Subject: Robotic lawn mower for the own-label range

Hello,

We supply garden machines to a large chain of DIY stores, which sells them under its own label. It now wants a robotic lawn mower for family gardens. We expect 20,000 a year. The chain reopens the price every year, so please aim at 260 euros ex works.

The mower should keep 1,500 m² short, covering it at least every three days in 12-hour days, on slopes up to 20°. It cuts 203 mm wide at 2,850 rpm, as our other machines do. Owners set the height themselves, without tools, at least from 40 to 65 mm. It runs on 28 V, draws 60 W on average and mows for 100 minutes on a charge.

It must pass a 600 mm gap and under a bench 320 mm high, and be no longer than 750 mm. One person carries it, so 15 kg at most, and people will pick it up by whatever part of the body they can reach.

It lives outdoors, in sun, frost and rain, protected to IP24, and should notice rain. It will run into trees, furniture and paving edges. We'd like it to notice large obstacles before touching them, and to turn back when it does touch. IEC 60335-2-107 applies. The blades must stand still within two seconds of a stop, a lift or a tilt.

Our dock and boundary wire exist already. The dock has two charging pins, 84 mm apart and about 100 mm above the ground, which enter the nose from the front. It gives 29.4 V and 2.7 A; a charge should take under two hours. Dealers must be able to change the battery.

We assume you work as most makers of garden machines do: machining, presses and assembly in house, and suppliers for castings, forgings, sintered parts, extrusions, tube, sheet metal, mouldings, rubber, springs, painting and electronics.

Kind regards

The designer's answer:

**What the slope and the charge ask for**

I assume 13.6 kg. On 20° the slope pulls with 13.6 × 9.81 × sin 20° = 46 N. With a tenth of the weight for rolling in grass, that makes 59 N. Two driven wheels of 127 mm radius then need 59 / 2 × 0.127 = 3.7 N m each, and one wheel alone in a turn 7.5 N m.

60 W for 100 minutes is 100 Wh. The dock's 29.4 V suits seven lithium-ion cells in series, and two in parallel give 4 Ah, or 101 Wh.

**Two driven wheels, two casters, the disc between**

Driven wheels at the rear and casters at the nose let the mower turn on the spot. Four driven wheels would grip better, but two more gearmotors add 1.8 kg, and with their housings and wheels the mower passes 15 kg. Wheels of 254 mm fit under a 285 mm body, which leaves 35 mm free under the bench.

The disc sits 179 mm ahead of the axle. Ahead of the casters it would cut closer to edges, but with the casters where they are and the same 180 mm between blades and nose, the mower would be about 1 m long. At the sides the blades run about 135 mm inside the hem. A comb of twelve teeth closes the nose.

**Feeling a bump, and being lifted**

Sensing a bump by motor current costs nothing, but the mower would first push until its tyres slip, as the motors can give 2 × 8 / 0.127 = 126 N. Instead the outer shell floats on four rubber posts, 6 mm each way, and moves magnets past Hall sensors. T-section stays end the float. Two ultrasonic heads look ahead.

Each post carries an acetal socket in which a ball on the shell snaps. I estimate 90 N of hold each, so two of them carry the weight of 133 N, but one alone doesn't.

The shell is PP, 3.5 mm thick. Thermoforming has cheaper tools, but every boss and stay would be glued on, 20,000 times a year. Moulding forms them in one shot.

**One dry tub**

Drives, electronics and height unit sit in a PP-GF30 tub with 4 mm walls. Its cover closes on a silicone gasket with 14 screws. Shafts pass lip seals, and a bellows joins the moving cutter to the floor. A membrane vent evens out the pressure.

**Wheel drives that take knocks**

Each gearmotor has 30 W and an 81:1 planetary gearbox, and gives 4 N m, 8 N m at peak, at 26 rpm, or 0.35 m/s. A wheel straight on its output would save parts, but the gearbox would take every knock. So a 12 mm stainless spindle runs in two 6001 bearings, 18 mm apart, with the wheel's middle 21 mm outside the outer one. Three times the static 45 N on a wheel loads that bearing with 135 × 39 / 18 = 290 N. A sideways push of 45 N at the ground adds 45 × 127 / 18 = 320 N, and both together stay far below its static rating of over 2 kN.

Bearing seats moulded into the tub would creep, so the housings are die-cast A380 with bored seats. A turned register centres the motor plate on the spindle.

**Blades that give way and stop**

At 2,850 rpm the disc, blades and rotor hold ½ × 0.00055 × 298² = 24 J. A fixed blade brings all of that to a stone. A 2.5 g blade swinging on its own screw brings about 0.8 J, so I use three, of hardened stainless steel. The 57 mm brushless motor gives 0.2 N m, or 60 W. Braking with the same torque takes 0.00055 × 298 / 0.2 = 0.8 s. The disc is PA6-GF30, because a heavier steel one would use up most of the two seconds.

**Setting the height through a sealed floor**

A motor could set the height from a phone, but it adds a drive and electronics, and the price rules it out. A dial under the hatch turns an acetal drum through 144° in five positions. Two ramps in it carry two lugs of the motor's cup over 43 mm, from 33 to 76 mm.

Two opposite ramps leave each less than half a turn, so they rise at 18.6°. That is steeper than friction holds (about 11° for acetal on PP), and two leaf springs in notches keep the setting.

**Casters and paving edges**

Hitting a paving edge at 0.35 m/s brings ½ × 13.6 × 0.35² = 0.8 J. With 5 mm of give that averages 160 N, and the peak may be twice that. Six gussets under the floor brace each caster's tower. If one caster takes the peak at its axle, 59 mm below the bush, its stem bends with 32 × 320 × 59 / (π × 8³) = 376 MPa. Annealed 304 yields at about 210, so the stem must be thicker or harder. The 8 mm stem can drop 6.5 mm when the nose is lifted, which a Hall sensor sees.

**A STOP bar that works wherever it is pressed**

The bar is 110 mm wide and swings on two arms. Its two springs press with 2 × 0.72 N/mm × 7 mm = 10 N at rest and 19 N at the end of its 6 mm. Two magnets feed two separate channels, so a lost magnet or a broken core can't hide a stop.

**Cables and boards**

There are six boards: main, front, sonar, panel and two at the casters. The blade motor's lead has slack for the height travel. Leads from the floating shell hang outside the tub in a slack bow and end in two M12 plugs under the floor, so the shell comes off without opening the tub. Two contacts on the console sense rain, and two coils in the nose the boundary wire.

**Making 20,000 a year**

The plastic pieces are injection moulded, many in straight-pull tools with drafted walls; slides form the shell's window and the tub's drive pads, and pins the hinge eyes. Gaskets and keypad are pressed in silicone. Caster pins are cold headed, and blades and leaf springs stamped. Motors, battery, bearings, seals, rubber posts and connectors are bought.

**Assembly and service**

The cutter and both wheel drives are built on the bench. Bellows, guide and cam ring go into the tub, then the cutter from above and the drum over it. Drives plug in from the sides. Casters, boards, gasket and the finished cover follow, then dial, hatch, posts, wheels and handle. The shell snaps on and is plugged in from below. Battery, protector, disc and blades come last.

Blades change from below. The battery lid has five screws; a driver reaches the fifth through holes in disc and protector, which is awkward. The lid reaches over the protector, so it comes off only with the cutter set low, and the pack then has little room to pass. If it jams, disc and protector come off first.

**Check against the brief**

Four things asked for below are still missing from the model that follows: a lift sensor for the rear wheels, a stop when one caster stays hanging, a lower bumper across the tail and a catch at each corner of the shell. It can't be released without all four, nor without stronger caster stems and a faster winding in the blade motor.

- Size: met, about 681 × 517 × 285 mm, for 750 long and 320 high; 529 mm wide over the shell's full float, for the 600 mm gap.
- Mass: met as drawn, 13.6 of 15 kg; the missing parts must fit in the other 1.4 kg.
- Cut: met, 203 mm. Voltage: 25.2 V nominal, 29.4 V full; please confirm that this counts as your 28 V. Blade speed: 2,850 rpm met down to 24 × 2,850 / 3,000 = 22.8 V, but missed from there to the pack's 21 V; the motor needs a faster winding. Height: met, 33 to 76 mm for 40 to 65. The cup's play lets the disc tilt about 1°, or 1.7 mm at the tips.
- Run time: not shown; 101 Wh / 60 W = 101 minutes, with no reserve for an ageing pack or heavy grass. The draw has to be measured, and larger cells may be needed.
- Charging: 4 Ah / 2.7 A = 1.5 h plus the taper; to be tested.
- Area: one charge sweeps about 420 m². Three 12-hour days sweep about 4,000 m², overlaps included; coverage to be tested.
- Slope: torque not shown, as 3.7 of 4 N m rests on a guess at rolling in grass. That has to be measured; if it is higher, the gearmotors must be stronger. Grip on wet grass to be tested, downhill above all, where the rear wheels lose load.
- Blade stop: not met for a lift by the tail or a front corner; otherwise 0.8 s on paper, to be tested. Both casters hanging count as a lift at once. One alone often hangs on rough lawn, but a lift by a front corner may hang no more than one. So one must count after half a second, which stops the blades after 0.5 + 0.8 = 1.3 s; in the model it stops nothing yet. The mower rolls 350 × 0.5 = 175 mm in that half second, so whether longer hollows stop the blades too often has to be tested on rough lawn. A lift by the tail or one of its corners can leave both casters on the ground and the blades running. The rear wheels need a sensor that notices when they leave the ground; its form and cost have to be worked out.
- IP24: to be tested. Sun and frost: not shown; the PP needs a UV-stable grade that stays tough in frost, and charging must be blocked below 0 °C.
- IEC 60335-2-107: not met while a lift by the tail or a front corner can leave the blades running; the rest to be tested.
- Obstacles: not met behind the mower. Bumps are sensed, but things there lower than the tail's hem, 140 mm, don't move the shell. It needs a lower bumper across the tail; how low, with room for a hand at the handle and for rough ground, has to be tested. Sight ahead and, with stronger caster stems, the blow of a paving edge are to be tested.
- Rain, wire and dock: provided for; to be tested with your dock.
- Lifting by the body: not met. Two sockets hold an estimated 180 N, but one alone, pulled at a corner, only 90 N, so the mower, at 133 N, can drop out of its shell. Each corner needs a catch between shell and chassis that alone bears the weight and the jerk of lifting, yet leaves the float free and opens for service; its strength has to be worked out and tested.
- Battery change: met, at worst with disc and protector taken off.
- Price: not costed. The hand dial, straight-pull tools and bought drives serve it, but the sum has to be done before release.

design.py (build123d, millimetres) builds the pieces and their assembly, and ends with product, the parts list, where each made piece names the folder of its shop programs. Its other words: bodies: what moves as one, the first standing still; joins: how the copies of a body hold; joints: a tree, each at 0 in the pose drawn; holds_by: the pair that keeps a setting, or hand, or load; lifted: off the floor for this move; flexible: thin and springy; stops: copies that meet at the end of a range; loops: pins that close a linkage; couples: gears, screws, belts and cables; followers: pushed along until they touch; rolls: how it runs on the floor; springs: their two ends; cables: drawn only; order: each copy with the way it comes from, and how far; show: about six seconds of the product at work; along: threaded on before the wire is fixed; flexes: a piece that bends as the hinge; slings: cloth or cord fast to two bodies; bends: pressed aside as the other moves; in_place: wound, tied or threaded where it sits; yearly: how many are made in a year; spec: the ratings, loads, sizes and flows of such a product; turn: leaves its place by turning; drives: what moves each axis; tools: tool points with their payload; unit: two parts of one bought reducer or screw; tolerances: datums, sizes and fits that matter, by piece. Part 1 of 4:

FILE: design.py
"""Robotic lawn mower, 28 V, 203 mm cut: a floating shell on a sealed tub, two driven wheels, two casters and a disc with three swinging blades."""

import math
from collections import Counter, defaultdict
from functools import cache

from build123d import *

# The nose points to -y. Handed pieces are drawn for the +x side, the mower's left.

# ---------------------------------------------------------------- styling lines of the body, (x, y, z), left half
SHELL_WALL, TRIM_WALL = 3.5, 2.5
SEAM = 0.3  # each panel stands back from its seam line by this much
CHEEK_ANGLE = -40  # the cheek leaves its mould, and the shell, level and at this angle to x
CHEEK_PULL = Vector(1, 0, 0).rotate(Axis.Z, CHEEK_ANGLE)


def on_fender(line):
    """Points (y, z) on the fender's flat outer face."""
    return [(259.5 - z / 50, y, z) for y, z in line]  # it leans in by its draft


brow_in = [(100, -411, 134), (131, -406, 142), (157, -393, 152), (171, -374, 161), (179, -353, 173), (182, -322, 186), (182, -289, 201), (181, -247, 218), (179, -200, 232)]
brow_low = [(100.6, -421, 124), (135, -414, 131), (166, -400, 140), (182, -380, 152), (193, -356, 165), (199, -320, 178), (203, -278, 192), (206, -228, 205), (208, -174, 215)]
lamp_low = [(102, -421.5, 111), (135, -414.7, 117), (158, -404.7, 124)]
scoop_top = [brow_low[4], (197, -320, 172), (195, -282, 180), (190, -240, 186)]
cheek_waist = [lamp_low[0], lamp_low[1], lamp_low[2], (188, -381, 116), (201, -355, 126), (203, -320, 138), (200, -285, 153), (193, -250, 171)]
cheek_foot = [(103, -424, 67), (136, -416.5, 69), (167, -402, 73), (193, -382, 79), (209, -354, 86), (212, -319, 101), (206, -286, 123), (197, -258, 151)]
cheek_edge = [(103.4, -430, 60), (138, -422, 62), (171, -407, 66), (197, -386, 71), (215, -356, 76), (222, -318, 85), (221, -274, 107), (218, -232, 135), (214, -205, 163), (211, -186, 191), brow_low[8]]
bonnet_front = [(0, -431, 127), (42, -429, 127), (68, -426, 126), (83, -424, 126)]
bonnet_mid = [(0, -381, 162), (42, -380, 161), (71, -379, 158), (89, -378, 153)]
collar = [(0, -318, 188), (42, -324, 187), (74, -326, 186), (95, -310, 190), (102, -272, 206), (110, -202, 229), (113, -135, 242), (113, -75, 250), (112, -30, 253), (108, 20, 256), (102, 105, 248),
          (90, 209, 213), (45, 219, 212), (0, 221, 212)]
opening = [(0, -298, 198), (36, -298, 198), (56, -295, 198), (68, -281, 204), (77, -250, 215), (86, -182, 232), (90, -122, 243), (91, -70, 250), (90, -25, 254), (86, 30, 256), (77, 105, 250),
           (69, 187, 221), (40, 200, 218), (0, 202, 218)]
ridge = [brow_in[0], (106, -376, 158), (112, -330, 186), (120, -283, 211), (130, -220, 238), (139, -145, 260), (144, -75, 274), (145, -25, 281), (143, 25, 284), (140, 110, 267), (130, 207, 210)]
flank = [bonnet_front[3], bonnet_mid[3], collar[3], collar[4], (118, -210, 233), (129, -140, 253), (133, -75, 264), (127, -30, 263), collar[9], collar[10], collar[11]]
hood_edge = [ridge[2], (132, -288, 209), (154, -240, 222), brow_in[8]]
eyebrow = [*hood_edge[:2], (146, -231, 232), (178, -178, 245), (194, -155, 245), (205, -143, 237), (211, -139, 224)]
brow_end = [brow_in[8], (191, -183, 234), (202, -171, 228), brow_low[8]]
fender_root = [(237, -176, 49), (231, -170, 105), (222, -156, 160), (216, -132, 200), (211, -91, 235), (206, -41, 258), (203, 25, 265), (203, 95, 249), (207, 152, 203), (212, 182, 135)]
fender_brim = [(253, -131, 50), (252, -129, 110), (251, -119, 158), (250, -98, 202), (250, -65, 234), (249, -23, 252), (249, 25, 256), (249, 88, 238), (250, 139, 195), (251, 165, 133)]
fender_edge = on_fender([(-122, 51), (-120, 109), (-111, 155), (-91, 197), (-60, 227), (-20, 245), (25, 249), (85, 231), (133, 191), (158, 131)])
wheel_arch = on_fender([(-107, 51), (-104, 107), (-96, 146), (-78, 176), (-50, 199), (-15, 213), (28, 218), (78, 206), (122, 173), (147, 127)])
hump = [[eyebrow[3], (173, -80, 268), (171, -28, 278), (168, 25, 282), (166, 106, 265), (160, 198, 209)],
        [eyebrow[4], (192, -83, 260), (188, -32, 273), (186, 25, 278), (184, 102, 261), (183, 184, 207)],
        [eyebrow[5], (204, -87, 247), (199, -36, 265), (197, 25, 272), (196, 98, 255), (198, 166, 204)]]
nose_foot = [(0, -435, 65), (42, -433, 65), (68, -430, 66), (83, -428, 66), cheek_foot[0]]
nose_ledge = [(0, -441, 58), (42, -439, 58), (68, -436, 59), (83, -434, 59), cheek_edge[0]]
shoulder = [(0, -444, 50), (42, -442, 50), (69, -439, 51), (84, -437, 51), (104, -433.5, 52), (140, -425, 53), (173, -410, 57), (200, -389, 62), (219, -358, 66), (226, -318, 71), (228, -266, 78),
            (229, -215, 90), fender_root[1]]
hem = [(0, -445, 27), (42, -443, 27), (69, -440, 27), (84, -438, 27), (104, -434.5, 27), (141, -426, 27), (174, -412, 28), (202, -391, 30), (222, -359, 32), (229, -318, 35), (231, -266, 40),
       (233, -217, 45), fender_root[0]]
tail_top = [collar[13], collar[12], collar[11], ridge[10], hump[0][5], hump[1][5], hump[2][5], fender_root[8]]
tail_hem = [(0, 234, 140), (48, 232, 140), (92, 228, 140), (135, 221, 139), (168, 212, 138), (190, 201, 137), (204, 190, 136), fender_root[9]]

hood_arch = [(121, -338, 177), (128, -318, 197), (140, -301, 211), (153, -293, 217), (166, -298, 210), (173, -311, 198), (176, -330, 181)]
hood_rim = [ridge[2], hood_edge[1], hood_edge[2], brow_in[8], brow_in[7], brow_in[6], brow_in[5]]
bay_top = [(118, -338, 169), (125, -311, 191), (139, -285, 208), (153, -282, 213), (167, -285, 208), (176, -308, 191), (178, -330, 175)]
bay_foot = [(124, -338, 163), (133, -313, 174), (142, -288, 183), (153, -285, 185), (164, -288, 183), (171, -310, 175), (173, -331, 168)]
bay_shelf = [(106, -330, 171), (108, -280, 192), (112, -228, 204), (158, -172, 214), (186, -196, 210), (188, -285, 190), (187, -326, 174)]
pocket_in = [(101, -407, 127), (102, -375, 147), bay_shelf[0]]
floor_in = [(108, -407, 127), (115, -373, 145), bay_foot[0]]
floor_mid = [(132, -403, 133), (143, -368, 149), (150, -334, 165)]
floor_out = [(153, -390, 141), (168, -362, 154), bay_foot[6]]
pocket_out = [(159, -394, 145), (180, -364, 160), bay_shelf[6]]

hatch_edge = [(59, -267, 208), (66, -236, 220), (74, -178, 235), (78, -115, 246), (79, -65, 252), (78, -22, 256)]
hatch_top = [(50, -263, 213), (58, -232, 226), (65, -172, 240), (68, -113, 251), (69, -65, 257), (68, -22, 261)]
hatch_front = [(0, -254, 216), (28, -256, 216), hatch_top[0]]
hatch_mid = [(0, -216, 230), (30, -220, 229), hatch_top[1]]
pad_foot = [(0, -172, 242), (30, -155, 245), (48, -110, 252), (57, -62, 257), (61, -22, 260)]
pad_top = [(0, -166, 245), (27, -149, 248), (44, -107, 254.5), (52, -61, 258.5), (55, -22, 260.5)]
pad_centre = [pad_top[0], (0, -147, 248), (0, -105, 253), (0, -60, 256), (0, -22, 258)]
badge_mid = [(0, -279, 207), (28, -280, 207), (46, -280, 205), (55, -279, 202)]
badge_front = [(0, -289, 199), (28, -289, 199), (42, -288, 199), (49, -286, 198)]
cap_in = [(43, -19.5, 260), (48, -6, 263), (58, 30, 263.5), (57, 54, 263), (57, 104, 257.5), (56, 112, 255)]
cap_edge = [(78, -19.5, 256), (77, -6, 257), (75, 30, 258), (72, 54, 258), (67, 104, 253), (66, 112, 251)]
trim_centre = [(0, -19.5, 259), (0, -6, 264), (0, 30, 266), (0, 54, 265)]
cap_bridge = [(0, 104, 260), (0, 112, 257.5)]
lid_edge = [(65, 117, 249), (62, 150, 237), (57, 180, 222)]
lid_top = [(56, 117, 253.5), (54, 150, 242), (50, 178, 227)]
lid_centre = [(0, 117, 256), (0, 152, 244), (0, 183, 229)]
lid_rear = [(0, 190, 221), lid_edge[2]]
insert_top = [(0, -434.4, 121), (42, -432.4, 121), (68, -429.4, 121), (83, -427.4, 122), (99, -424.5, 122)]
insert_chin = [(0, -437, 83), (42, -435, 84), (68, -432, 86), (81, -430, 88), (100, -425, 111)]
cheek_ribs = [[(181, -385, 131), (190, -370, 136), (196, -350, 143), (199, -328, 152), (199, -305, 163)],
              [(178, -392, 104), (192, -376, 108), (202, -355, 115), (206, -330, 126), (204, -305, 141), (200, -285, 158)],
              [(165, -403, 80), (184, -391, 84), (200, -372, 90), (209, -348, 98), (209, -320, 113), (205, -295, 131)]]
lamp_lens = [(105, -420.5, 118), (135, -414.3, 124), (158, -404, 131.5)]
hood_scoop = [(177, -280, 210), (175.5, -256, 220), (176.5, -222, 228)]

LINES = [brow_in, brow_low, cheek_edge, cheek_foot, collar, opening, ridge, flank[:9], hood_edge, eyebrow, brow_end, fender_root, shoulder, hem, bonnet_front + brow_low[:1],
         [*lamp_low, brow_low[2]], hatch_edge, hatch_top, hatch_front, cap_in, pad_foot, pad_top, bay_top, bay_foot, hood_arch]

# A panel is lofted across its lines; where there are only two, it bows out between them by the crown, a share of its width.
PANELS = {
    "shell": [
        ([bonnet_front, bonnet_mid, collar[:4]], 0),
        ([collar, opening], 0.02),
        ([flank, ridge], [0, 0, 0, 0, 0, 0, 0, -0.03, -0.07, -0.06, 0]),
        ([[bonnet_front[3]] * 2, [brow_low[0], brow_in[0]]], 0),
        ([collar[4:10], flank[3:9]], -0.08),
        ([ridge[2:6], eyebrow[:4]], 0.02),
        ([ridge[5:], *hump, [eyebrow[6], *fender_root[4:9]]], 0),
        ([eyebrow[1:4], hood_edge[1:]], 0),
        ([eyebrow[3:], brow_end], 0),
        ([[*bonnet_front, brow_low[0]], [(0, -432, 112), (42, -430, 112), (68, -427, 112), (83, -425, 111), lamp_low[0]], nose_foot], 0),
        ([nose_foot, nose_ledge], -0.1),
        ([nose_ledge + cheek_edge[1:9], shoulder], [0.07] * 9 + [0.05, 0.02, 0, 0]),
        ([[*cheek_edge[8:], eyebrow[6]], [*fender_root[1:4], fender_root[3]]], 0),
        ([[eyebrow[6]] * 2, fender_root[3:5]], 0),
        ([shoulder, hem], 0),
        ([fender_root, fender_brim], [-0.06, -0.05, -0.02, 0.01, 0.02, 0.02, 0.02, 0.02, 0.02, 0.02]),
        ([fender_brim, fender_edge], 0.12),
        ([fender_edge, wheel_arch], 0),
        ([tail_top, tail_hem], 0.02),
    ],
    "cheek": [
        ([brow_in[:8], brow_low[:8]], [0.08, 0.08, 0.1, 0.12, 0.13, 0.14, 0.14, 0.14]),
        ([[brow_in[7], brow_in[7], brow_low[7], brow_low[7]], brow_end], 0),
        ([[brow_low[2], brow_low[3], *scoop_top], cheek_waist[2:], cheek_foot[2:]], 0),
        ([cheek_waist[:3], cheek_foot[:3]], 0),
        ([brow_low[4:], [*scoop_top, scoop_top[3]]], 0),
        ([cheek_foot, cheek_edge[:8]], -0.08),
        ([[cheek_foot[7], cheek_waist[7], scoop_top[3], scoop_top[3]], cheek_edge[7:]], -0.05),
    ],
    "lamp": [([brow_low[:3], lamp_low], 0)],
    "hood": [([hood_rim, hood_arch], 0.03)],
    "pocket": [
        ([bay_shelf, bay_top], 0),
        ([bay_top, bay_foot], 0),
        ([bay_foot[:4], [floor_mid[2], (151, -312, 175), (152, -292, 182), bay_foot[3]], bay_foot[:2:-1]], 0),
        ([floor_in, floor_mid, floor_out], 0),
        ([pocket_in, [floor_in[0], (110, -374, 147), bay_top[0]], floor_in], 0),
        ([pocket_out, [floor_out[0], (173, -363, 159), bay_top[6]], floor_out], 0),
    ],
    "hatch": [
        ([hatch_front, hatch_mid, [*pad_foot[:2], hatch_top[2]]], 0),
        ([pad_foot[1:], hatch_top[2:]], 0),
        ([pad_foot, pad_top], 0),
        ([pad_centre, pad_top], 0),
        ([hatch_top, hatch_edge], 0.06),
    ],
    "badge": [([[*hatch_front, hatch_edge[0]], badge_mid, badge_front], 0)],
    "trim": [([trim_centre[:2], cap_in[:2]], 0), ([trim_centre[1:], cap_in[1:4]], 0)],
    "cap": [([cap_in, cap_edge], 0.06), ([cap_bridge, cap_in[4:]], 0)],
    "lid": [([lid_centre, lid_top], 0), ([lid_top, lid_edge], 0.06), ([[lid_centre[2], lid_top[2]], lid_rear], 0.06)],
    "insert": [([insert_top[:4], insert_chin[:4]], 0), ([insert_top[3:], insert_chin[3:]], 0)],
}

# ---------------------------------------------------------------- screws in plastic: shank, length, pilot, clearance hole, boss
BIG, BIG_LENGTH, BIG_PILOT, BIG_CLEAR, BIG_BOSS = 4.2, 16, 3.3, 4.6, 8.5
SMALL, SMALL_LENGTH, SMALL_PILOT, SMALL_CLEAR, SMALL_BOSS = 2.9, 9.5, 2.3, 3.2, 6
MAGNET_D, MAGNET_H, MAGNET_TUBE, MAGNET_LIP, MAGNET_BEAD = 8, 3, 11, 1, 0.25
BOARD = 1.6

# ---------------------------------------------------------------- trim: where each screw clamps, on the tip of its boss
LUG, LUG_WIDTH = 3, 13
CHEEK_SEATS = [(91, -399, 109), (158, -370, 131), (176, -205, 181)]
LAMP_SEAT = (117, -391, 125)
POCKET_SEATS = [(126, -246, 197), (158, -192, 207)]
HOOD_SEATS = [(158, -256, 204), (170, -240, 204)]
INSERT_SEAT = (0, -404, 115)
SONAR_AT, SONAR_D, SONAR_HOLE = (153, -287, 198), 14, 17
DRAIN_AT, DRAIN_WELL, DRAIN_HOLE = (153, -292, 177.5), 9, 4  # in the pocket's floor, under the sensor
SLOT = [(19, 110.5), (67, 113), (59, 93), (25, 91)]  # the charging slot's corners, x and z
SLOT_END, SLOT_TAPER, SLOT_WALL, SLOT_BEVEL = -410, 9, 2, 1.2
CONTACT_AT, CONTACT_T, CONTACT_WIDTH = (42, SLOT_END, 91.5), 0.5, 12
NOSE_WINDOW = [(-62, 86.5), (62, 86.5), (73, 117.5), (-73, 117.5)]
COMB_TOP, COMB_LIP, COMB_FOOT, COMB_HALF, COMB_REAR = 45, 6.5, 27, 164, -385.3
COMB_FRONT = [(0, -446.5), (69, -441.5), (104, -436), (141, -427.5), (170, -415.5)]
TEETH, TOOTH_PITCH, TOOTH_TIP = 12, 25.7, 24
NOSE_STAY, TAIL_STAY, STAY_WIDTH, STAY_RIB = (78, -384.6, 40), (88, 199.8, 189), 14, 1.7  # the middle of each flange's foot
HORN_WIDTH, HORN_TIPS = 10, (-393.5, 209.5)  # on the cover, inside the stays
CLIP_SEAT, CLIP_T, CLIP_REACH, LEAD_D = POCKET_SEATS[1], 1.5, 11.5, 2.5

# ---------------------------------------------------------------- chassis
AXLE_Y, WHEEL_R = 14, 127
TUB_HALF, TUB_FRONT, TUB_REAR, TUB_CORNER, TUB_WALL = 163, -368, 184, 62, 4
FLOOR_Z, SUMP_Z, SUMP_FRONT = 112, 76, -46  # undersides
RIM_Z, RIM_SLOPE, RIM_WIDTH, RIM_THICK = 174, 1 / 8, 8, 5.5  # the rim rises toward the tail
GROOVE, GASKET_H = (0.5, 5, 3), 3.8  # from, to and depth
RIM_RIB = (-260, 110, 10)  # on the cover, over the gasket: from, to and height
EAR_SEAT = 4.5
EARS = [(45, -379.5), (170, -331), (174.5, -215), (174.5, -60), (174.5, 70), (157, 169.5), (50, 195.5)]
BAY_Y, BAY_SIZE, BAY_TOP = -293, (146, 80), 158
PACK, FOAM, FOAM_FITTED = (138, 72, 42), 3, 2  # two layers of seven 18650 cells, 129 x 65 x 37, in their case
PACK_PLUG_AT, PACK_PLUG, PACK_SOCKET = (-22, -269), (15, 6, 10), (21.6, 11.6, 12)
LID_RIBS, LID_RIB = (-44, -30, -7), (2.8, 18)
SADDLES = {"battery front": ((-39, -240, 171), 5, 32), "battery rear": ((-57, -90, 175), 5, 0), "blade motor": ((0, -76, 138), 5, 0), "front": ((135, -190, 130), 4, 0),
           "left corner": ((123, -190, 130), 4, 0), "right corner": ((-123, -190, 130), 4, 0)}  # where each grips its cable, how wide, and at what angle to y
BAY_RIBS = [*[(x, y, (2.6, 5.8)) for x in (-45, 45) for y in (-39, 39)], *[(x, y, (5.8, 2.6)) for x in (-72, 72) for y in (-16, 16)]]
BAY_SCREWS = [(84, -322), (84, -264), (-84, -322), (-84, -264), (0, -243)]
HANDLE_SCREWS = [(62, 120), (62, 165)]
SWITCH_AT, SWITCH_HOLE, SWITCH_PANEL, VENT_AT = (-118, 140), (19.2, 12.9), 2, (118, 140)
SWITCH_Z = SUMP_Z + TUB_WALL - SWITCH_PANEL
SHELL_SOCKET, SOCKET_D, SOCKET_HOLE = (146, -138, FLOOR_Z), 12, 12.4  # under the floor, where a hand reaches it with the shell on
MAIN_AT, MAIN_SIZE, MAIN_SCREWS = (0, 100, 96), (200, 100), [(x, y) for x in (-94, -32, 32, 94) for y in (-44, 44)]
FRONT_AT, FRONT_SIZE, FRONT_SCREWS = (0, -349, 123), (196, 20), [(x, 0) for x in (-92, -31, 31, 92)]
CORNER_AT, CORNER_SIZE, CORNER_RADIUS, CORNER_SCREWS = (120, -305, 135.5), (62, 22), 5, [(-12, 0), (3, 0)]
SONAR_BOARD_AT, SONAR_BOARD_SIZE, SONAR_BOARD_SCREWS = (76, -69, 123), (104, 40), [(x, y) for x in (-47, 47) for y in (-15, 15)]
PANEL_AT, PANEL_SIZE, PANEL_SCREWS = (0, 119, 197.9), (94, 108), [(side * x, y) for x, y in ((41, -19), (14, -15), (38, 8), (41, 49), (14, 49)) for side in (1, -1)]
# where each socket stands on its board, and its height; those on the underside count down
SOCKETS = {
    "main": {"left motor": (63, -41, 12), "blade motor": (0, -41, 12), "right motor": (-63, -41, 12), "charger": (-92, 3, 10), "battery": (-92, 17, 10), "switch": (-92, 31, 10),
             "right corner": (-16, 44, 6), "front": (12, 44, 6), "panel": (48, 44, 6), "sonar": (66, 44, 6), "left corner": (82, 44, 6)},
    "front": {"main": (20, 0, 6)}, "corner": {"main": (-27, 0, -7.6)}, "panel": {"main": (22, -30, -7.6), "rain": (-30, -16, -7.6)},
    "sonar": {"main": (0, 15, 6), "left": (47, 0, 6), "right": (-47, 0, 6)}}

# ---------------------------------------------------------------- cover and console
TOWER = [(51, -284), (71, -190), (74, -120), (74, 30), (55, 182)]
COAMING = [(-290, 188), (-262, 204), (-236, 216), (-178, 231), (-115, 243), (-69, 249), (-68, 210), (-16, 210), (-15, 253), (3, 253), (4, 247), (16, 247), (17, 253), (54, 254), (104, 249), (105, 222), (138, 222), (139, 238), (150, 234), (190, 215)]
DECK_Z, STEP_Z, STEP_Y, PEDESTAL_Z, PEDESTAL_D = 207, 186.5, -230, 244, 12
BADGE_SEATS, TRIM_SEATS, CAP_SEATS = [(27, -262, 198)], [(28, 22, PEDESTAL_Z), (32, 47, PEDESTAL_Z)], [(58, -6, PEDESTAL_Z), (64, 30, PEDESTAL_Z)]  # the trim's rear screws hold it down against the STOP springs
HATCH_HINGE, LID_HINGE, STOP_HINGE, LID_SWING = (60, -58, 246), (48, 129, 239), (44, 10, 252.5), 80  # x is where ear and lug meet
HINGES = HATCH_HINGE, LID_HINGE, STOP_HINGE
HINGE_PIN, HINGE_PIN_LENGTH, HINGE_EAR, HINGE_LUG, HINGE_HEELS = 3, 10, 5.6, 5.5, {HATCH_HINGE: 20, LID_HINGE: 10}
HATCH_REST, LID_MAGNET = (38, -218, DECK_Z), (0, 164, DECK_Z)
HATCH_CATCH, LID_CATCH, KEEPER = (0, -242, 208), (28, 171, 219), 2.8  # each magnet stands this high over the seat of a steel screw
STOP_Y, STOP_SIZE, STOP_FOOT, STOP_TOP, STOP_SWING, STOP_SPRING_X, STOP_SEAT = 79, (110, 46), 248, 271.5, 5, 13, 262
STOP_MAGNET = (30, STOP_Y, 213.35)  # its tube lands on the deck at the end of the swing, 6 mm down
STOP_SENSOR = (STOP_MAGNET[0], STOP_Y - 1.7)  # under the middle of the magnet's swing
STOP_TAB = (STOP_HINGE[0] - 2.3, 49.5, 257)  # where each arm rests against the trim
KNOB_AT, KNOB_SIZE, RAIN_PIN, RAIN_HOLE, RAIN_PINS = (0, -22, 259.5), (24, 30, 5), 20, 2.1, [(4, -14), (-4, -14)]
KEYS, KEY_D = [(10.5 * (k - 3.5), y) for y in (143, 154) for k in range(8)], 7.4
TACT_HIGH, KEY_PLAY, KEY_WEB = 2.5, 0.3, 0.6
DISPLAY_Y, DISPLAY_SIZE, DISPLAY_WINDOW = 124, (60, 20, 2.7), (52, 14)
RAIN_GROMMET, GROMMET_HOLE, RAIN_LEAD, SEAL_WASHER = (0, 5, DECK_Z), 12, 1.5, 0.5
POSTS, POST_D, POST_H, POST_STUD, POST_PLATE, POST_KNEE = [(96, -222, 154), (125, 100, 194)], 15, 20, 10, 2, 9.5
BALL_D, BALL_Z, STUD_REACH = 10, 31.5, 10.5
JAW, JAW_GAP, JAW_EYE, JAW_FLOOR = (3, 13), 8.4, 5.5, 3.5
INSERT_D, POST_INSERT = 5, 8
FLOAT, BUMP_MAGNET, DOME_Z = 6, (98, -305, 154), 150.5

# ---------------------------------------------------------------- wheel drive, along the axle from the tub's pad
PAD_X, SPIGOT_D, SPIGOT_END, PAD_CIRCLE, HOUSING_FLANGE, HOUSING_END = 172, 66, -19, 88, 4.5, 29
PLATE_T, PLATE_CIRCLE, GEAR_CIRCLE, GEAR_D, GEAR_PILOT, GEAR_RATIO, GEARMOTOR_L = 2.5, 52, 35, 42, 25, 81, 112
REGISTER_D, REGISTER_DEPTH = 62, 2
SPINDLE_D, BEARING_D, BEARING_W, BEARING_SEATS, SPINDLE_HEAD, TANG = 12, 28, 8, (-6, 12), -16.5, 6
CLIP_Z, SEAL_Z, PIN_Z, HUB_START, HUB_END, SPINDLE_END = 20.15, 22, 34.5, 32, 47, 62
WASHER = 8.4, 21, 4
RIM_R, TYRE_R, TYRE_FROM, TYRE_TO, WHEEL_FACE, WELL_R, SPOKES, LUGS = 113, 119, 19, 55, 64, 27, 6, 22

# ---------------------------------------------------------------- casters
CASTER_X, CASTER_Y, CASTER_R, CASTER_W, TRAIL, CASTER_DROP = 142, -305, 40, 44, 25, 6.5
STEM_D, STEM_SEAT, FORK_TOP, CASTER_TOWER, STEM_TOP, AXLE_D, FORK_HALF = 8, 84, 98, (99, 120.5), 130.5, 6, 27.5
TOWER_RING = 16, 2
GUSSETS = [(65, 40), (115, 55), (160, 46), (200, 46), (250, 54), (290, 30)]  # round the left tower: angle to x, and reach
GUSSET_T, GUSSET_LAND = 2.6, 1

# ---------------------------------------------------------------- cutter, from the blades' plane
CUT_Y, CUT_LOW, CUT_HIGH, CLICKS, CLICK = -165, 33, 76, 5, 36
CUT_Z, CUT_TRAVEL, DIAL_SWING = (CUT_LOW + CUT_HIGH) / 2, CUT_HIGH - CUT_LOW, (CLICKS - 1) * CLICK
LEAD = CUT_TRAVEL * 360 / DIAL_SWING
BLADE, BLADE_HOLES, BLADE_PIVOT, BLADE_BEVEL, BLADES = (35, 18, 0.6), 11, 78, 25, 3
DISC_R, DISC_Z, DISC_T, HUB_CIRCLE, HUB_FLANGE, HUB_TOP, SET_SCREW_Z = 86, 1.2, 3, 28, 10.2, 25.5, 17
GUARD_R, GUARD_Z, CUP_Z, CUP_FLOOR, CUP_TOP, CUP_R, GUARD_CIRCLE = 110, 27.5, 31.5, 34.5, 119.5, 43.2, 73
GUARD_MOUTH = 21  # ahead, the skirt ends this high above the cut
MOTOR_D, MOTOR_L, MOTOR_CIRCLE, MOTOR_PILOT, MOTOR_SHAFT, SHAFT_END = 57, 68, 38, 22, 8, DISC_Z + 0.4
MOTOR_RING, MOTOR_GROOVE, END_WASHER = (46, 1.5), 1.2, (4.3, 12, 1)
FOLLOWER = (4, 8)  # the cup's lugs, wide and high
COLLAR_R, COLLAR_Z, GUIDE_Z, GUIDE_CIRCLE, GUIDE_TOP, GUIDE_R = 62.5, 129.5, 131, 144, 197, 47.6
CAM_Z, CAM_FLANGE, DRUM_Z, CAM_R, DETENT_R = 140, 143.5, 199, (49, 52.6), 63
NECK_D, NECK_Z, DIAL_D, DIAL_TOP, KEY_TOP = 22, 211, 84, 224, 219.5
LEAF_T, LEAF_WIDTH, LEAF_REACH, LEAF_Z, NOTCH = 0.4, 11, 38, 148, 2.2


UP, AHEAD, LEFT = Vector(0, 0, 1), Vector(0, -1, 0), Vector(1, 0, 0)
PULLS = {"cheek": CHEEK_PULL, "lamp": CHEEK_PULL, "insert": AHEAD}  # all other panels are drawn upward
THIRDS = (0, 1 / 3, 2 / 3, 1)


# ---------------------------------------------------------------- surfacing
def spans(line):
    """The four poles of each span of a smooth curve through the points, which never overshoots them and crosses x = 0 square."""
    points = [p for p, before in zip(line, [None, *line]) if p != before]
    chords = [Vector(b) - Vector(a) for a, b in zip(points, points[1:])]
    ways = [c.normalized() for c in chords]
    if len(chords) < 2:
        slopes = ways * 2
    else:
        def held(m, p, q):
            return Vector([math.copysign(min(abs(k), 2.5 * abs(u), 2.5 * abs(v)), u) if u * v > 0 else 0 for k, u, v in zip(m, p, q)])

        inner = [held((p * b.length + q * a.length) / (a.length + b.length), p, q) for a, b, p, q in zip(chords, chords[1:], ways, ways[1:])]
        first, last = (Vector([u * max(2 - k / u, 0.4) if u else 0 for k, u in zip(m, p)]) for m, p in ((inner[0], ways[0]), (inner[-1], ways[-1])))
        slopes = [first, *inner, last]
    for end, beside in ((0, 1), (-1, -2)):
        if chords and points[end][0] == 0 and points[beside][0]:
            slopes[end] = Vector(slopes[end].X, 0, 0)
    return {(a, b): [Vector(a), Vector(a) + p * (c.length / 3), Vector(b) - q * (c.length / 3), Vector(b)] for a, b, c, p, q in zip(points, points[1:], chords, slopes, slopes[1:])}


def poles_through(a, b, c, d):
    """The poles of the cubic that passes four points at even steps."""
    return [a, (a * -5 + b * 18 - c * 9 + d * 2) / 6, (a * 2 - b * 9 + c * 18 - d * 5) / 6, d]


def surface(points):
    """The face through a grid of four by four points."""
    return Face.make_bezier_surface([poles_through(*column) for column in zip(*(poles_through(*row) for row in points))])


def spot(point):
    return tuple(round(v, 3) + 0.0 for v in point)


def flipped(point):
    return Vector(-point.X, point.Y, point.Z)


def mitre(normals, depth, step):
    """The step, corrected until it ends that deep under all the surfaces that meet at a point."""
    for _ in range(10):
        step -= sum((n * (n.dot(step) + depth) for n in normals), Vector()) / len(normals)
    return step


def blend(near, far, left, right, i, j):
    """Point i, j of the patch that spans four borders."""
    u, v = THIRDS[i], THIRDS[j]
    return near[j] * (1 - u) + far[j] * u + (left[i] - near[0] * (1 - u) - far[0] * u) * (1 - v) + (right[i] - near[3] * (1 - u) - far[3] * u) * v


def spread(grids, settle):
    """A step for each point of the grids: settled at the corners first, then along the borders, then inside."""
    steps = {}
    for grid in grids:
        at = [[spot(p) for p in row] for row in grid]
        borders = at[0], at[3], [row[0] for row in at], [row[3] for row in at]
        for border in borders:
            for k in (0, 3, 1, 2):
                if border[k] not in steps:
                    steps[border[k]] = settle(border[k], Vector() if k in (0, 3) else steps[border[0]] * (1 - THIRDS[k]) + steps[border[3]] * THIRDS[k])
        for i, j in ((1, 1), (1, 2), (2, 1), (2, 2)):
            steps[at[i][j]] = settle(at[i][j], blend(*([steps[p] for p in border] for border in borders), i, j))
    return steps


@cache
def skin():
    """The outer surface: for each panel its patches, as grids of points, and for each point the normals that meet there."""
    curves, patches, normals = {}, defaultdict(list), defaultdict(list)

    def draw(found):
        for (a, b), poles in found.items():
            curves.setdefault((a, b), poles)
            curves.setdefault((b, a), poles[::-1])

    def edge(a, b):
        return curves.get((a, b), [Vector(a)] * 4)

    for line in LINES:
        draw(spans(line))
    for name, lofts in PANELS.items():
        for lines, crown in lofts:
            for line in lines:
                draw(spans(line))
            centres = [Vector(a) + Vector(b) for a, b in zip(lines[0], lines[-1])]
            facing = [(Vector(b) - Vector(a)).cross(centres[min(k + 1, len(centres) - 1)] - centres[max(k - 1, 0)]) for k, (a, b) in enumerate(zip(lines[0], lines[-1]))]
            sense = math.copysign(1, sum(facing, Vector()).dot(PULLS.get(name, UP)))
            for k, across in enumerate(zip(*lines)):
                found = spans(list(across))
                for poles in found.values() if crown else ():
                    bow = facing[k].normalized() * (poles[3] - poles[0]).length * sense * (crown[k] if isinstance(crown, list) else crown) * 4 / 3
                    bow = Vector(bow.X * bool(across[0][0]), bow.Y, bow.Z)
                    poles[1:3] = poles[1] + bow, poles[2] + bow
                draw(found)
            for one, other in zip(lines, lines[1:]):
                for a, b, c, d in zip(one, one[1:], other, other[1:]):
                    if len({a, b, c, d}) < 3:
                        continue
                    face = Face.make_bezier_surface([[blend(edge(a, b), edge(c, d), edge(a, c), edge(b, d), i, j) for j in range(4)] for i in range(4)])
                    grid = [[face.position_at(u, v) for v in THIRDS] for u in THIRDS]
                    for row, u in zip(grid, THIRDS):
                        for point, v in zip(row, THIRDS):
                            normal = face.normal_at(0.02 + 0.96 * u, 0.02 + 0.96 * v) * sense
                            normals[spot(point)].append((name, normal))
                            normals[spot(flipped(point))].append((name, flipped(normal)))
                    patches[name].append(grid)
    return patches, normals


def panel(name, wall=TRIM_WALL, both_sides=False, frame=False):
    """A panel as a solid of even wall. Its rim is drafted away from the pull; a frame's openings are drafted toward it, so that trim drops in."""
    patches, normals = skin()
    grids = patches[name] + [[[flipped(p) for p in row] for row in grid] for grid in patches[name] if both_sides]
    sides = [(rows[k], rows[k + step]) for grid in grids for rows in (grid, list(zip(*grid))) for k, step in ((0, 1), (3, -1)) if spot(rows[k][0]) != spot(rows[k][3])]
    uses = Counter(frozenset(map(spot, side)) for side, _ in sides)
    rim = [(side, behind) for side, behind in sides if uses[frozenset(map(spot, side))] == 1]
    own = {at: sum((n for whose, n in normals[at] if whose == name), Vector()).normalized() for at in {spot(p) for grid in grids for row in grid for p in row}}
    outward = defaultdict(list)
    for side, behind in rim:
        curve, away = Edge.make_bezier(*poles_through(*side)), side[1] + side[2] - behind[1] - behind[2]
        sense = math.copysign(1, curve.tangent_at(0.5).cross(own[spot(side[1])]).dot(away))
        for point, t in zip(side, THIRDS):
            outward[spot(point)].append(curve.tangent_at(t).cross(own[spot(point)]).normalized() * sense)

    def stand_back(at, step):
        return mitre(outward[at], SEAM, step) if at in outward else step

    def go_under(at, step):
        step = mitre([n for _, n in normals[at]], wall, step)
        for out in outward.get(at, []) * 3:
            for pull in (UP, PULLS.get(name, UP)):
                if own[at].dot(pull) > 0.3:
                    lean = (step.dot(own[at]) * out.dot(pull) + (0.1 if frame else -0.1) * wall) / own[at].dot(pull) - step.dot(out)
                    step += out * (max(lean, 0) if frame else min(lean, 0))
        return step

    outer = {at: Vector(at) + step for at, step in spread(grids, stand_back).items()}
    inner = {at: outer[at] + step for at, step in spread(grids, go_under).items()}
    faces = [surface([[layer[spot(p)] for p in row] for row in grid]) for grid in grids for layer in (outer, inner)]
    faces += [Face.make_bezier_surface([poles_through(*(layer[spot(p)] for p in side)) for layer in (outer, inner)]) for side, _ in rim]
    return Solid(Shell(faces))


# ---------------------------------------------------------------- features that many pieces share
def slope(degrees):
    return math.tan(math.radians(degrees))


def both(places):
    """The places on the left, and their twins on the right."""
    return [(side * p[0], *p[1:]) for p in places for side in (1, -1)]


def around(circle, count, first=0):
    return [(circle / 2 * math.cos(math.radians(first + 360 * k / count)), circle / 2 * math.sin(math.radians(first + 360 * k / count))) for k in range(count)]


def rim_z(y):
    return RIM_Z + (y - AXLE_Y) * RIM_SLOPE


def peg(tip, d, length, way=UP, draft=1.0):
    """A round post, or the core pin of a hole: d at its tip, and wider by the draft along the way to its root."""
    place = Plane(tip, z_dir=way)
    return Solid.make_cone(d / 2, d / 2 + length * slope(draft), length, place) if draft else Solid.make_cylinder(d / 2, length, place)


def drill(mouth, d, depth, way=UP):
    return peg(mouth, d, depth, way, 0)


def pilot(mouth, d, depth, way=UP):
    """A cored hole for a thread-forming screw."""
    return peg(mouth, d + 0.1, depth, way, -0.52)


def prism(plan, z0, z1, draft=1.0):
    """The plan, which holds at z0, drawn to z1 and narrowing by the draft."""
    face = plan.face().moved(Pos(0, 0, z0))
    with BuildPart() as body:
        extrude(face if face.normal_at().Z * (z1 - z0) > 0 else -face, abs(z1 - z0), taper=draft)
    return body.part.solid()


def rounded(centre, wide, long, radius=0):
    with BuildSketch() as plan:
        with Locations(centre[:2]):
            RectangleRounded(wide, long, radius) if radius else Rectangle(wide, long)
    return plan.sketch


def block(centre, wide, long, z0, z1, radius=0, draft=1.0):
    return prism(rounded(centre, wide, long, radius), z0, z1, draft)


def outline(points, plane=Plane.XY, radius=0):
    with BuildSketch(plane) as plan:
        Polygon(*points, align=None)
        if radius:
            fillet(plan.vertices(), radius)
    return plan.sketch


def turned(profile):
    """The (radius, z) profile, revolved."""
    with BuildPart() as body:
        revolve(outline(profile, Plane.XZ), Axis.Z)
    return body.part.solid()


def across(profile, plane, start, end):
    """The profile on a plane, drawn from start to end along the plane's normal."""
    with BuildPart() as body:
        extrude(outline(profile, plane.offset(start)), end - start, dir=plane.z_dir)
    return body.part.solid()


def ribs(count, r0, r1, thick, z0, z1, first=0, at=(0, 0)):
    """Radial ribs that stand on z0."""
    rib = block(((r0 + r1) / 2, 0), r1 - r0, thick, z0, z1, draft=0.5)
    return [rib.moved(Pos(*at) * Rot(0, 0, first + 360 * k / count)) for k in range(count)]


def hit(skin_solid, start, way):
    """Where a ray first meets a panel, and the normal there."""
    found = [(p, n) for p, n in skin_solid.find_intersection_points(Axis(start, way)) if (p - Vector(start)).dot(way) > 0]
    return min(found, key=lambda f: (f[0] - Vector(start)).length)


def rooted(feature, skin_solid, start, way=UP, span=0):
    """A feature behind a panel, cut off in the middle of the panel's wall; under a crease, the wall is taken on a circle of that span."""
    point, normal = hit(skin_solid, start, way)
    if span:
        ring = [hit(skin_solid, Vector(start) + Vector(at), way)[0] for at in around(span, 8)]
        point, normal = sum(ring, Vector()) / 8, sum((b.cross(a) for a, b in zip(ring, ring[1:] + ring[:1])), Vector()).normalized()
    return feature.split(Plane(point - normal * (TRIM_WALL * (0.7 if span else 0.5)), z_dir=normal), Keep.TOP)


def boss(skin_solid, tip, d=BIG_BOSS, hole=BIG_PILOT):
    """A screw boss that hangs from a panel, cored up to its wall."""
    return rooted(peg(tip, d, 80, draft=0.5) - pilot(tip, hole, 80), skin_solid, tip)


def magnet_tube(at, lip=0):
    """A tube with a seat for a magnet in its tip; with a lip, the magnet snaps in behind a bead."""
    r, at = MAGNET_D / 2, Vector(at)
    wall = [(r + 0.2, -lip), (r - MAGNET_BEAD, -0.4), (r - MAGNET_BEAD, -0.2), (r - 0.02, 0.05), (r - 0.02, MAGNET_H)] if lip else [(r + 0.05, 0), (r + 0.05, MAGNET_H)]
    seat = turned([(0, -lip), *wall, (0, MAGNET_H)]).moved(Pos(at))
    return peg(at - UP * lip, MAGNET_TUBE, 80, draft=0.5) - seat - peg(at + UP * 80, MAGNET_D - 2.4, 80, -UP, 0.5)


def lug(skin_solid, seat, pull, clear=BIG_CLEAR, width=LUG_WIDTH):
    """A forked tongue that reaches from a panel to below a boss; it lies along the panel's pull."""
    frame = Plane(seat, x_dir=pull, z_dir=UP)
    tongue = Solid.make_loft([Wire.make_polygon([frame.from_local_coords((x, v * (width / 2 + grow), z)) for v, z in ((-1, grow), (1, grow), (1, -LUG - grow), (-1, -LUG - grow))])
                              for x in (-clear, 70) for grow in [(x - 1) * slope(0.52)]], ruled=True)
    with BuildSketch() as fork:
        Circle(clear / 2)
        Polygon((-10, -clear / 2 - 0.5), (0, -clear / 2), (0, clear / 2), (-10, clear / 2 + 0.5), align=None)
    return rooted(tongue - frame * prism(fork.sketch, -5, 5, 0), skin_solid, Vector(seat) - UP * (LUG / 2), pull)


def hinge_lugs(skin_solid, hinge, tail):
    """A lid's two lugs, with the heel that ends its swing; tail: the way along y that the heel points."""
    (x, y, z), heel = hinge, HINGE_HEELS[hinge] + 0.5
    centres = both([(x - 2.3, y + tail * (heel - HINGE_LUG) / 2)])
    return [rooted(block(c, 4.2, heel + HINGE_LUG + 0.4, z - HINGE_LUG + 24, z - HINGE_LUG, draft=0.5), skin_solid, (*c, z - HINGE_LUG)) for c in centres]


def hinge_ears(hinge):
    """The cover's two ears for a hinge."""
    x, y, z = hinge
    return [block(c, HINGE_EAR + 0.7, 10, DECK_Z - 1, z + 3.5, draft=0.5) for c in both([(x + HINGE_EAR / 2, y)])]


def heel_stops(hinge, tail):
    """The cover's two ribs that a lid's heels meet."""
    x, y, z = hinge
    swing, drop = math.radians(LID_SWING), HINGE_HEELS[hinge]
    stop = (HINGE_LUG - drop * math.cos(swing)) / math.sin(swing) + 0.05
    grow = (z - drop - DECK_Z + 1) * slope(0.5)
    return [block(c, 7, 4.4, DECK_Z - 1, z - drop, draft=0.5) for c in both([(x - 2, y - tail * (stop + 2.2 - grow))])]


def hinge_bore(hinge, side, d, start, length):
    """The hole for a hinge pin, from start outward."""
    return drill((side * start, *hinge[1:]), d, length, LEFT * side)


def other_hand(piece):
    with BuildPart() as twin:
        mirror(piece, Plane.YZ)
    return twin.part


# ---------------------------------------------------------------- shell and trim
def comb_section(inset, start, end):
    """The comb's arch, seen from the front, between two y."""
    top, half = COMB_TOP - inset, COMB_HALF - inset
    with BuildPart() as body:
        with BuildSketch(Plane.XZ.offset(-end)) as arch:
            Polygon((-half - 3, COMB_FOOT - 12), (half + 3, COMB_FOOT - 12), (half - 4.5, top), (-half + 4.5, top), align=None)
            fillet(arch.vertices().group_by(Axis.Y)[-1], 9 - inset)
        extrude(amount=end - start)
    return body.part.solid()


def nose_window():
    return across(NOSE_WINDOW, Plane.XZ, 415, 500)


def stay(skin_solid, foot, heel, heights, reaches):
    """A T-section inside the nose or the tail, whose flange meets the chassis' rim at the end of the float
    Its web runs from the heel into the wall at those heights, and into the roof so far from the flange."""
    (x, y, z), out = foot, Vector(0, math.copysign(1, foot[1]), 0)
    rays = [*[((x, y, level), out) for level in heights], *[(Vector(foot) + out * reach, UP) for reach in reaches]]
    in_wall = [point - normal * (SHELL_WALL / 2) for point, normal in (hit(skin_solid, *ray) for ray in rays)]
    web = across([(y, z), *[(y + out.Y * u, z + v) for u, v in heel], *[(p.Y, p.Z) for p in in_wall], (y, in_wall[-1].Z)], Plane.YZ, x - 4, x + 4)
    flange = rooted(block(foot, STAY_WIDTH, STAY_RIB, z, z + 130, draft=-0.52), skin_solid, foot, span=STAY_WIDTH)
    return flange + (web & block(foot, STAY_RIB, 140, z, z + 130, draft=-0.52))


@cache
def shell_without_window():
    skin_solid = panel("shell", SHELL_WALL, both_sides=True, frame=True)
    studs = [(x, y, z + BALL_Z + STUD_REACH) for x, y, z in POSTS]
    with BuildPart() as shell:
        add(skin_solid)
        add([*[boss(skin_solid, tip) for tip in [*both([CHEEK_SEATS[0], *POCKET_SEATS, *studs]), INSERT_SEAT]], *[rooted(magnet_tube(tip, MAGNET_LIP), skin_solid, tip, span=MAGNET_TUBE) for tip in both([BUMP_MAGNET])]])
        for brace in (stay(skin_solid, NOSE_STAY, [(6, 0), (6.5, 6)], (47, 55, 62, 70, 120, 125), (25, 12, 1)), stay(skin_solid, TAIL_STAY, [(3, 0)], (190, 204), (7, 1))):
            add([brace, brace.mirror(Plane.YZ)])
        add(comb_section(-SEAM, -460, -400), mode=Mode.SUBTRACT)
    return shell.part


def make_shell():
    with BuildPart() as shell:
        add(shell_without_window())
        add(nose_window(), mode=Mode.SUBTRACT)
    return shell.part


def cheek_rib(skin_solid, line):
    """A low rib on the cheek, which fades out toward the scoop."""
    path = Edge.make_spline([Vector(p) for p in line])
    sections = []
    for k in range(11):
        point, normal = hit(skin_solid, path.position_at(k / 10) + CHEEK_PULL * 20, -CHEEK_PULL)
        side, high = normal.cross(path.tangent_at(k / 10)).normalized(), min(1.2, 3.6 - 0.4 * k)
        rise = normal + path.tangent_at(0) * (k == 0)
        sections.append(Wire.make_polygon([point + side * u + rise * v for u, v in ((-2.6, -1.3), (2.6, -1.3), (0.6, high), (-0.6, high))]))
    return Solid.make_loft(sections)


def dent(skin_solid, line, pull, widths, depth):
    """The steel that sinks a flat-bottomed hollow into a panel, along a line."""
    path, sections = Edge.make_spline([Vector(p) for p in line]), []
    for k, wide in enumerate(widths):
        t = k / (len(widths) - 1)
        point, normal = hit(skin_solid, path.position_at(t) + pull * 20, -pull)
        side = normal.cross(path.tangent_at(t)).normalized()
        rise = normal + path.tangent_at(t) * 1.5 * ((t == 1) - (t == 0))
        sections.append(Wire.make_polygon([point + side * u + rise * v for u, v in ((depth - wide / 2, -depth), (wide / 2 - depth, -depth), (wide / 2 + 1.5, 1), (-wide / 2 - 1.5, 1))]))
    return Solid.make_loft(sections)


@cache
def make_left_cheek():
    skin_solid = panel("cheek")
    with BuildPart() as cheek:
        add(skin_solid)
        add([cheek_rib(skin_solid, line) for line in cheek_ribs])
        add([lug(skin_solid, seat, CHEEK_PULL) for seat in CHEEK_SEATS])
    return cheek.part


def make_right_cheek():
    return other_hand(make_left_cheek())


@cache
def make_left_lamp_strip():
    skin_solid = panel("lamp")
    with BuildPart() as strip:
        add(skin_solid)
        add(lug(skin_solid, LAMP_SEAT, CHEEK_PULL, SMALL_CLEAR, 8))
        add(dent(skin_solid, lamp_lens, CHEEK_PULL, (8, 8.5, 9, 9, 8), 0.5), mode=Mode.SUBTRACT)
        split(bisect_by=Plane(Vector(lamp_low[0]) + LEFT, z_dir=(1, -0.2, 0.1)))
    return strip.part


def make_right_lamp_strip():
    return other_hand(make_left_lamp_strip())


def sonar_bore(shank=1):
    """The sensor's seat, with the shank of the pin that forms it."""
    x, y, z = SONAR_AT
    return peg((x, y + 9, z), SONAR_HOLE - 0.1, 20, AHEAD, 0.5) + drill((x, y - 11, z), SONAR_HOLE + 1, shank, AHEAD)


@cache
def pocket_without_bore():
    skin_solid = panel("pocket")
    wells = [*[(seat, BIG_BOSS, BIG_CLEAR) for seat in POCKET_SEATS], *[(seat, SMALL_BOSS, SMALL_CLEAR) for seat in HOOD_SEATS], (DRAIN_AT, DRAIN_WELL - 0.4, DRAIN_HOLE)]
    with BuildPart() as pocket:
        add(skin_solid)
        add([rooted(peg(Vector(seat) - UP * LUG, d + 4.6, 40), skin_solid, Vector(seat) - UP * 10) for seat, d, _ in wells])
        add([*[boss(skin_solid, tip) for tip in CHEEK_SEATS[1:]], boss(skin_solid, LAMP_SEAT, SMALL_BOSS, SMALL_PILOT)])
        add([peg(seat, d + 0.4, 40) + drill(seat, clear, 6, -UP) for seat, d, clear in wells], mode=Mode.SUBTRACT)
    return pocket.part


@cache
def make_left_pocket():
    with BuildPart() as pocket:
        add(pocket_without_bore())
        add(sonar_bore(), mode=Mode.SUBTRACT)
    return pocket.part


def make_right_pocket():
    return other_hand(make_left_pocket())


def screwed_panel(name, seats, both_sides=True):
    """A trim panel with small bosses under it."""
    skin_solid = panel(name, both_sides=both_sides)
    with BuildPart() as trim:
        add(skin_solid)
        add([boss(skin_solid, tip, SMALL_BOSS, SMALL_PILOT) for tip in (both(seats) if both_sides else seats)])
    return trim.part


@cache
def make_left_hood():
    with BuildPart() as hood:
        add(screwed_panel("hood", HOOD_SEATS, both_sides=False))
        add(dent(panel("hood"), hood_scoop, UP, (2.4, 5.5, 7, 7, 5.5, 2.4), 0.8), mode=Mode.SUBTRACT)
    return hood.part


def make_right_hood():
    return other_hand(make_left_hood())


def make_sonar_sleeve():
    """It keeps the pocket from ringing with the transducer. A flange and a barb hold it in the pocket's wall, and the transducer seats on its lip."""
    bore, r = SONAR_D / 2 - 0.1, SONAR_HOLE / 2 + 0.1
    with BuildPart() as sleeve:
        add(turned([(bore - 0.9, -1.5), (r - 0.4, -1.5), (r + 0.7, 1), (r + 0.7, 1.7), (r, 1.7), (r, 7.7), (r + 0.9, 7.7), (r + 0.9, 8.5), (r + 0.4, 9), (bore, 9), (bore, 0), (bore - 0.9, 0)]))
    return sleeve.part


def funnel(side, grow, start):
    """A charging slot, or with grow its wall, from y = start inward."""
    corners = [(side * x, z) for x, z in SLOT]
    with BuildPart() as body:
        with BuildSketch(Plane.XZ.offset(-start)) as mouth:
            Polygon(*corners[::-side], align=None)
            fillet(mouth.vertices(), 5)
            offset(amount=grow + (-433 - start) * slope(SLOT_TAPER))
        extrude(amount=start - SLOT_END - (0 if grow else 1), taper=SLOT_TAPER)
    return body.part.solid()

def slot_bevel(skin_solid, side):
    """The lead-in round a slot's mouth."""
    corners = [(side * x, z) for x, z in SLOT][::-side]
    mouth = [hit(skin_solid, (x, -460, z), -AHEAD)[0] for x, z in corners]
    face = Plane(sum(mouth, Vector()) / 4, x_dir=mouth[1] - mouth[0], z_dir=(mouth[2] - mouth[0]).cross(mouth[3] - mouth[1]))
    face = face if face.z_dir.Y > 0 else face.reverse()
    with BuildPart() as body:
        with BuildSketch(face.offset(-1)):
            Polygon(*[tuple(face.to_local_coords(p))[:2] for p in mouth], align=None)
            fillet(vertices(), 5)
            offset(amount=SLOT_BEVEL + 1)
        extrude(amount=SLOT_BEVEL + 3, taper=45)
    return body.part.solid()


def make_charging_insert():
    skin_solid = panel("insert", both_sides=True)
    with BuildPart() as insert:
        add(skin_solid)
        for side, at in zip((1, -1), both([CONTACT_AT])):
            add([rooted(feature, skin_solid, at, AHEAD) for feature in (funnel(side, SLOT_WALL, -440), peg(at, SMALL_BOSS + 0.4, 30, AHEAD, 0.5))])
            add([funnel(side, 0, -442), slot_bevel(skin_solid, side), pilot(at, SMALL_PILOT, 13, AHEAD)], mode=Mode.SUBTRACT)
        add(lug(skin_solid, INSERT_SEAT, AHEAD))
    return insert.part


CONTACT_TAIL, CONTACT_BEND, CONTACT_MOVES = 4, 1.8, [(10.1, -90), (12.3, -30), (5, 0)]
TAB_WIDTH, TAB_MOVES = 4.8, [(0.9, 90), (7.5, 0)]  # a 4.8 x 0.5 quick-connect tab to DIN 46244


def bent_strip(thick, width, radius, start, moves):
    """A strip along y, drawn in the YZ plane from start: (length of the flat, angle of the bend that follows), to the left if positive."""
    at, heading, near, far = Vector(0, *start), Vector(0, 1, 0), [], []
    for length, angle in moves:
        normal = heading.rotate(Axis.X, 90)
        near.append(Edge.make_line(at, at + heading * length))
        far.append(Edge.make_line(at + normal * thick, at + heading * length + normal * thick))
        at += heading * length
        if angle:
            hub = at + normal * (thick + radius if angle > 0 else -radius)
            for edges, point in ((near, at), (far, at + normal * thick)):
                edges.append(Edge.make_three_point_arc(*(hub + (point - hub).rotate(Axis.X, angle * t) for t in (0, 0.5, 1))))
            at, heading = hub + (at - hub).rotate(Axis.X, angle), heading.rotate(Axis.X, angle)
    ends = [Edge.make_line(near[k] @ t, far[k] @ t) for k, t in ((0, 0), (-1, 1))]
    return Solid.extrude(Face(Wire.combine([*near, *far, *ends])[0]).moved(Pos(-width / 2, 0, 0)), (width, 0, 0))


def make_charging_contact():
    """A leaf on which the dock's pin rides; its tail lies on z = 0, round the screw, and ends in a tab for the lead."""
    with BuildPart() as contact:
        add(bent_strip(CONTACT_T, CONTACT_WIDTH, CONTACT_BEND, (-CONTACT_TAIL, 0), CONTACT_MOVES))
        add(bent_strip(CONTACT_T, TAB_WIDTH, CONTACT_BEND, (CONTACT_TAIL, 0), TAB_MOVES).rotate(Axis.Z, 180))
        Cylinder(SMALL_CLEAR / 2, 2, mode=Mode.SUBTRACT)
    return contact.part


def comb_plan(back, rear):
    """From the comb's curved front edge, set back, to a straight rear edge, or to the same curve further back."""
    def curve(by):
        return [(x, y + by) for x, y in sorted(set(both(COMB_FRONT)))]

    with BuildSketch() as plan:
        with BuildLine():
            front = Spline(*curve(back))
            behind = Spline(*curve(rear)) if rear > 0 else Line((curve(0)[0][0], rear), (curve(0)[-1][0], rear))
            Line(front @ 0, behind @ 0)
            Line(front @ 1, behind @ 1)
        make_face()
    return plan.sketch


def make_comb():
    lean = (COMB_TOP - COMB_FOOT) * slope(1.5)
    edge = Edge.make_spline([Vector(p) for p in sorted(set(both(COMB_FRONT)))])
    x, y, z = CHEEK_SEATS[0]
    with BuildPart() as comb:
        loft([comb_plan(0, COMB_REAR).moved(Pos(0, 0, COMB_FOOT)), comb_plan(lean * 2, COMB_REAR - lean * 2).moved(Pos(0, 0, 2 * COMB_TOP - COMB_FOOT))], ruled=True)
        add(comb_section(0, -460, -380), mode=Mode.INTERSECT)
        behind_lip = Solid.make_loft([comb_plan(back, -370).face().outer_wire().moved(Pos(0, 0, level)) for back, level in ((3, COMB_FOOT - 1), (3 + lean * 2, COMB_TOP))], ruled=True)
        add([comb_section(COMB_LIP, -460, -380), comb_section(LUG, -460, -380) & behind_lip], mode=Mode.SUBTRACT)
        for k in range(TEETH):
            at = (k - (TEETH - 1) / 2) * TOOTH_PITCH
            front = edge.find_intersection_points(Axis((at, 0, 0), (0, 1, 0)))[0].Y + 1.4
            add(across([(front, COMB_TOP - 1), (front + 0.5, TOOTH_TIP), (front + 3, TOOTH_TIP), (front + 27, COMB_TOP - 1)], Plane.YZ, at - 3, at + 3) & block((at, front + 14), 2.7, 34, COMB_TOP, TOOTH_TIP - 1))
        add([peg((side * x, y, z - LUG), 13.4, z - LUG - COMB_TOP + 1, -UP, 0.7) for side in (1, -1)])
        add([peg((side * x, y, z - 2 * LUG), 8.8, z - COMB_TOP, -UP, 0.7) + drill((side * x, y, z), BIG_CLEAR, 8, -UP) for side in (1, -1)], mode=Mode.SUBTRACT)
        add([block(at, STAY_RIB + 0.9, 15, COMB_TOP - 2 * LUG, COMB_TOP + 1, draft=-1) for at in both([NOSE_STAY])], mode=Mode.SUBTRACT)  # its rear edge bears on the shell's stays
        horn = NOSE_STAY[0] - STAY_WIDTH / 2 - FLOAT - HORN_WIDTH / 2, HORN_TIPS[0] + 6
        add([block(at, HORN_WIDTH + 6, 18, COMB_TOP - 2 * LUG, COMB_TOP + 1, 4, draft=-1) for at in both([horn])], mode=Mode.SUBTRACT)  # the cover's horns pass as the shell goes on
    return comb.part


def jaw_eye(side, length=6):
    return drill((side * (JAW_GAP / 2 - 1), 0, BALL_Z - POST_H), JAW_EYE, length, LEFT * side)


@cache
def ball_socket_without_eyes():
    (thick, wide), gap, centre = JAW, JAW_GAP / 2, BALL_Z - POST_H
    with BuildPart() as body:
        add(block((0, 0), JAW_GAP + 2 * thick + 0.2, wide + 0.2, 0, centre + 5.2, 1, draft=0.52))
        side_view = [(gap - 0.08, JAW_FLOOR), (gap + 0.03, centre + 3.6), (gap + 1.4, centre + 6.2)]
        add(across([*side_view, *[(-x, z) for x, z in side_view[::-1]]], Plane.XZ, -wide, wide), mode=Mode.SUBTRACT)
        add(drill((0, 0, 0), 4.3, JAW_FLOOR), mode=Mode.SUBTRACT)
    return body.part


def make_ball_socket():
    """It stands on a rubber post. The shell's ball snaps into the eyes of two jaws, which hold it with about 90 N up or down"""
    with BuildPart() as body:
        add(ball_socket_without_eyes())
        add([jaw_eye(1), jaw_eye(-1)], mode=Mode.SUBTRACT)
    return body.part


# ---------------------------------------------------------------- console
def make_badge():
    return screwed_panel("badge", BADGE_SEATS)


def make_console_cap():
    return screwed_panel("cap", CAP_SEATS)


def knob_plan(grow):
    with BuildSketch() as plan:
        SlotOverall(KNOB_SIZE[1] + 2 * grow, KNOB_SIZE[0] + 2 * grow, rotation=90)
    return plan.sketch


def make_upper_trim():
    skin_solid = panel("trim", both_sides=True)
    x, y, z = KNOB_AT
    with BuildPart() as trim:
        add(screwed_panel("trim", TRIM_SEATS))
        add([rooted(peg(tip, 3.6, 30), skin_solid, tip) for tip in both([STOP_TAB])])
        add(rooted(prism(knob_plan(2.6).moved(Pos(x, y)), z + 6, z - 2.5) & block((x, y + 13.3), 40, 20, z + 6, z - 3), skin_solid, (x, y + 10, z - 5)))
        add([peg((*at, z - 5.5), SMALL_BOSS, 4) for at in RAIN_PINS])
        add([prism(knob_plan(0.5).moved(Pos(x, y)), z + 8, z, 2), *[drill((*at, z - 9), RAIN_HOLE, 30) for at in RAIN_PINS]], mode=Mode.SUBTRACT)
    return trim.part


def make_rain_knob():
    wide, _, high = KNOB_SIZE
    with BuildPart() as knob:
        add(prism(knob_plan(0), 0, high, 10))
        fillet(knob.edges().group_by(Axis.Z)[-1], 2)
        add(peg((0, -4, high - 2.5), wide - 8, high - 2.5, -UP, 3), mode=Mode.SUBTRACT)
        add([drill((x, y - KNOB_AT[1], 0), RAIN_HOLE, high) for x, y in RAIN_PINS], mode=Mode.SUBTRACT)
    return knob.part


def lid_bores(hinge, length=9):
    return [hinge_bore(hinge, side, HINGE_PIN + 0.25, hinge[0] - 6, length) for side in (1, -1)]
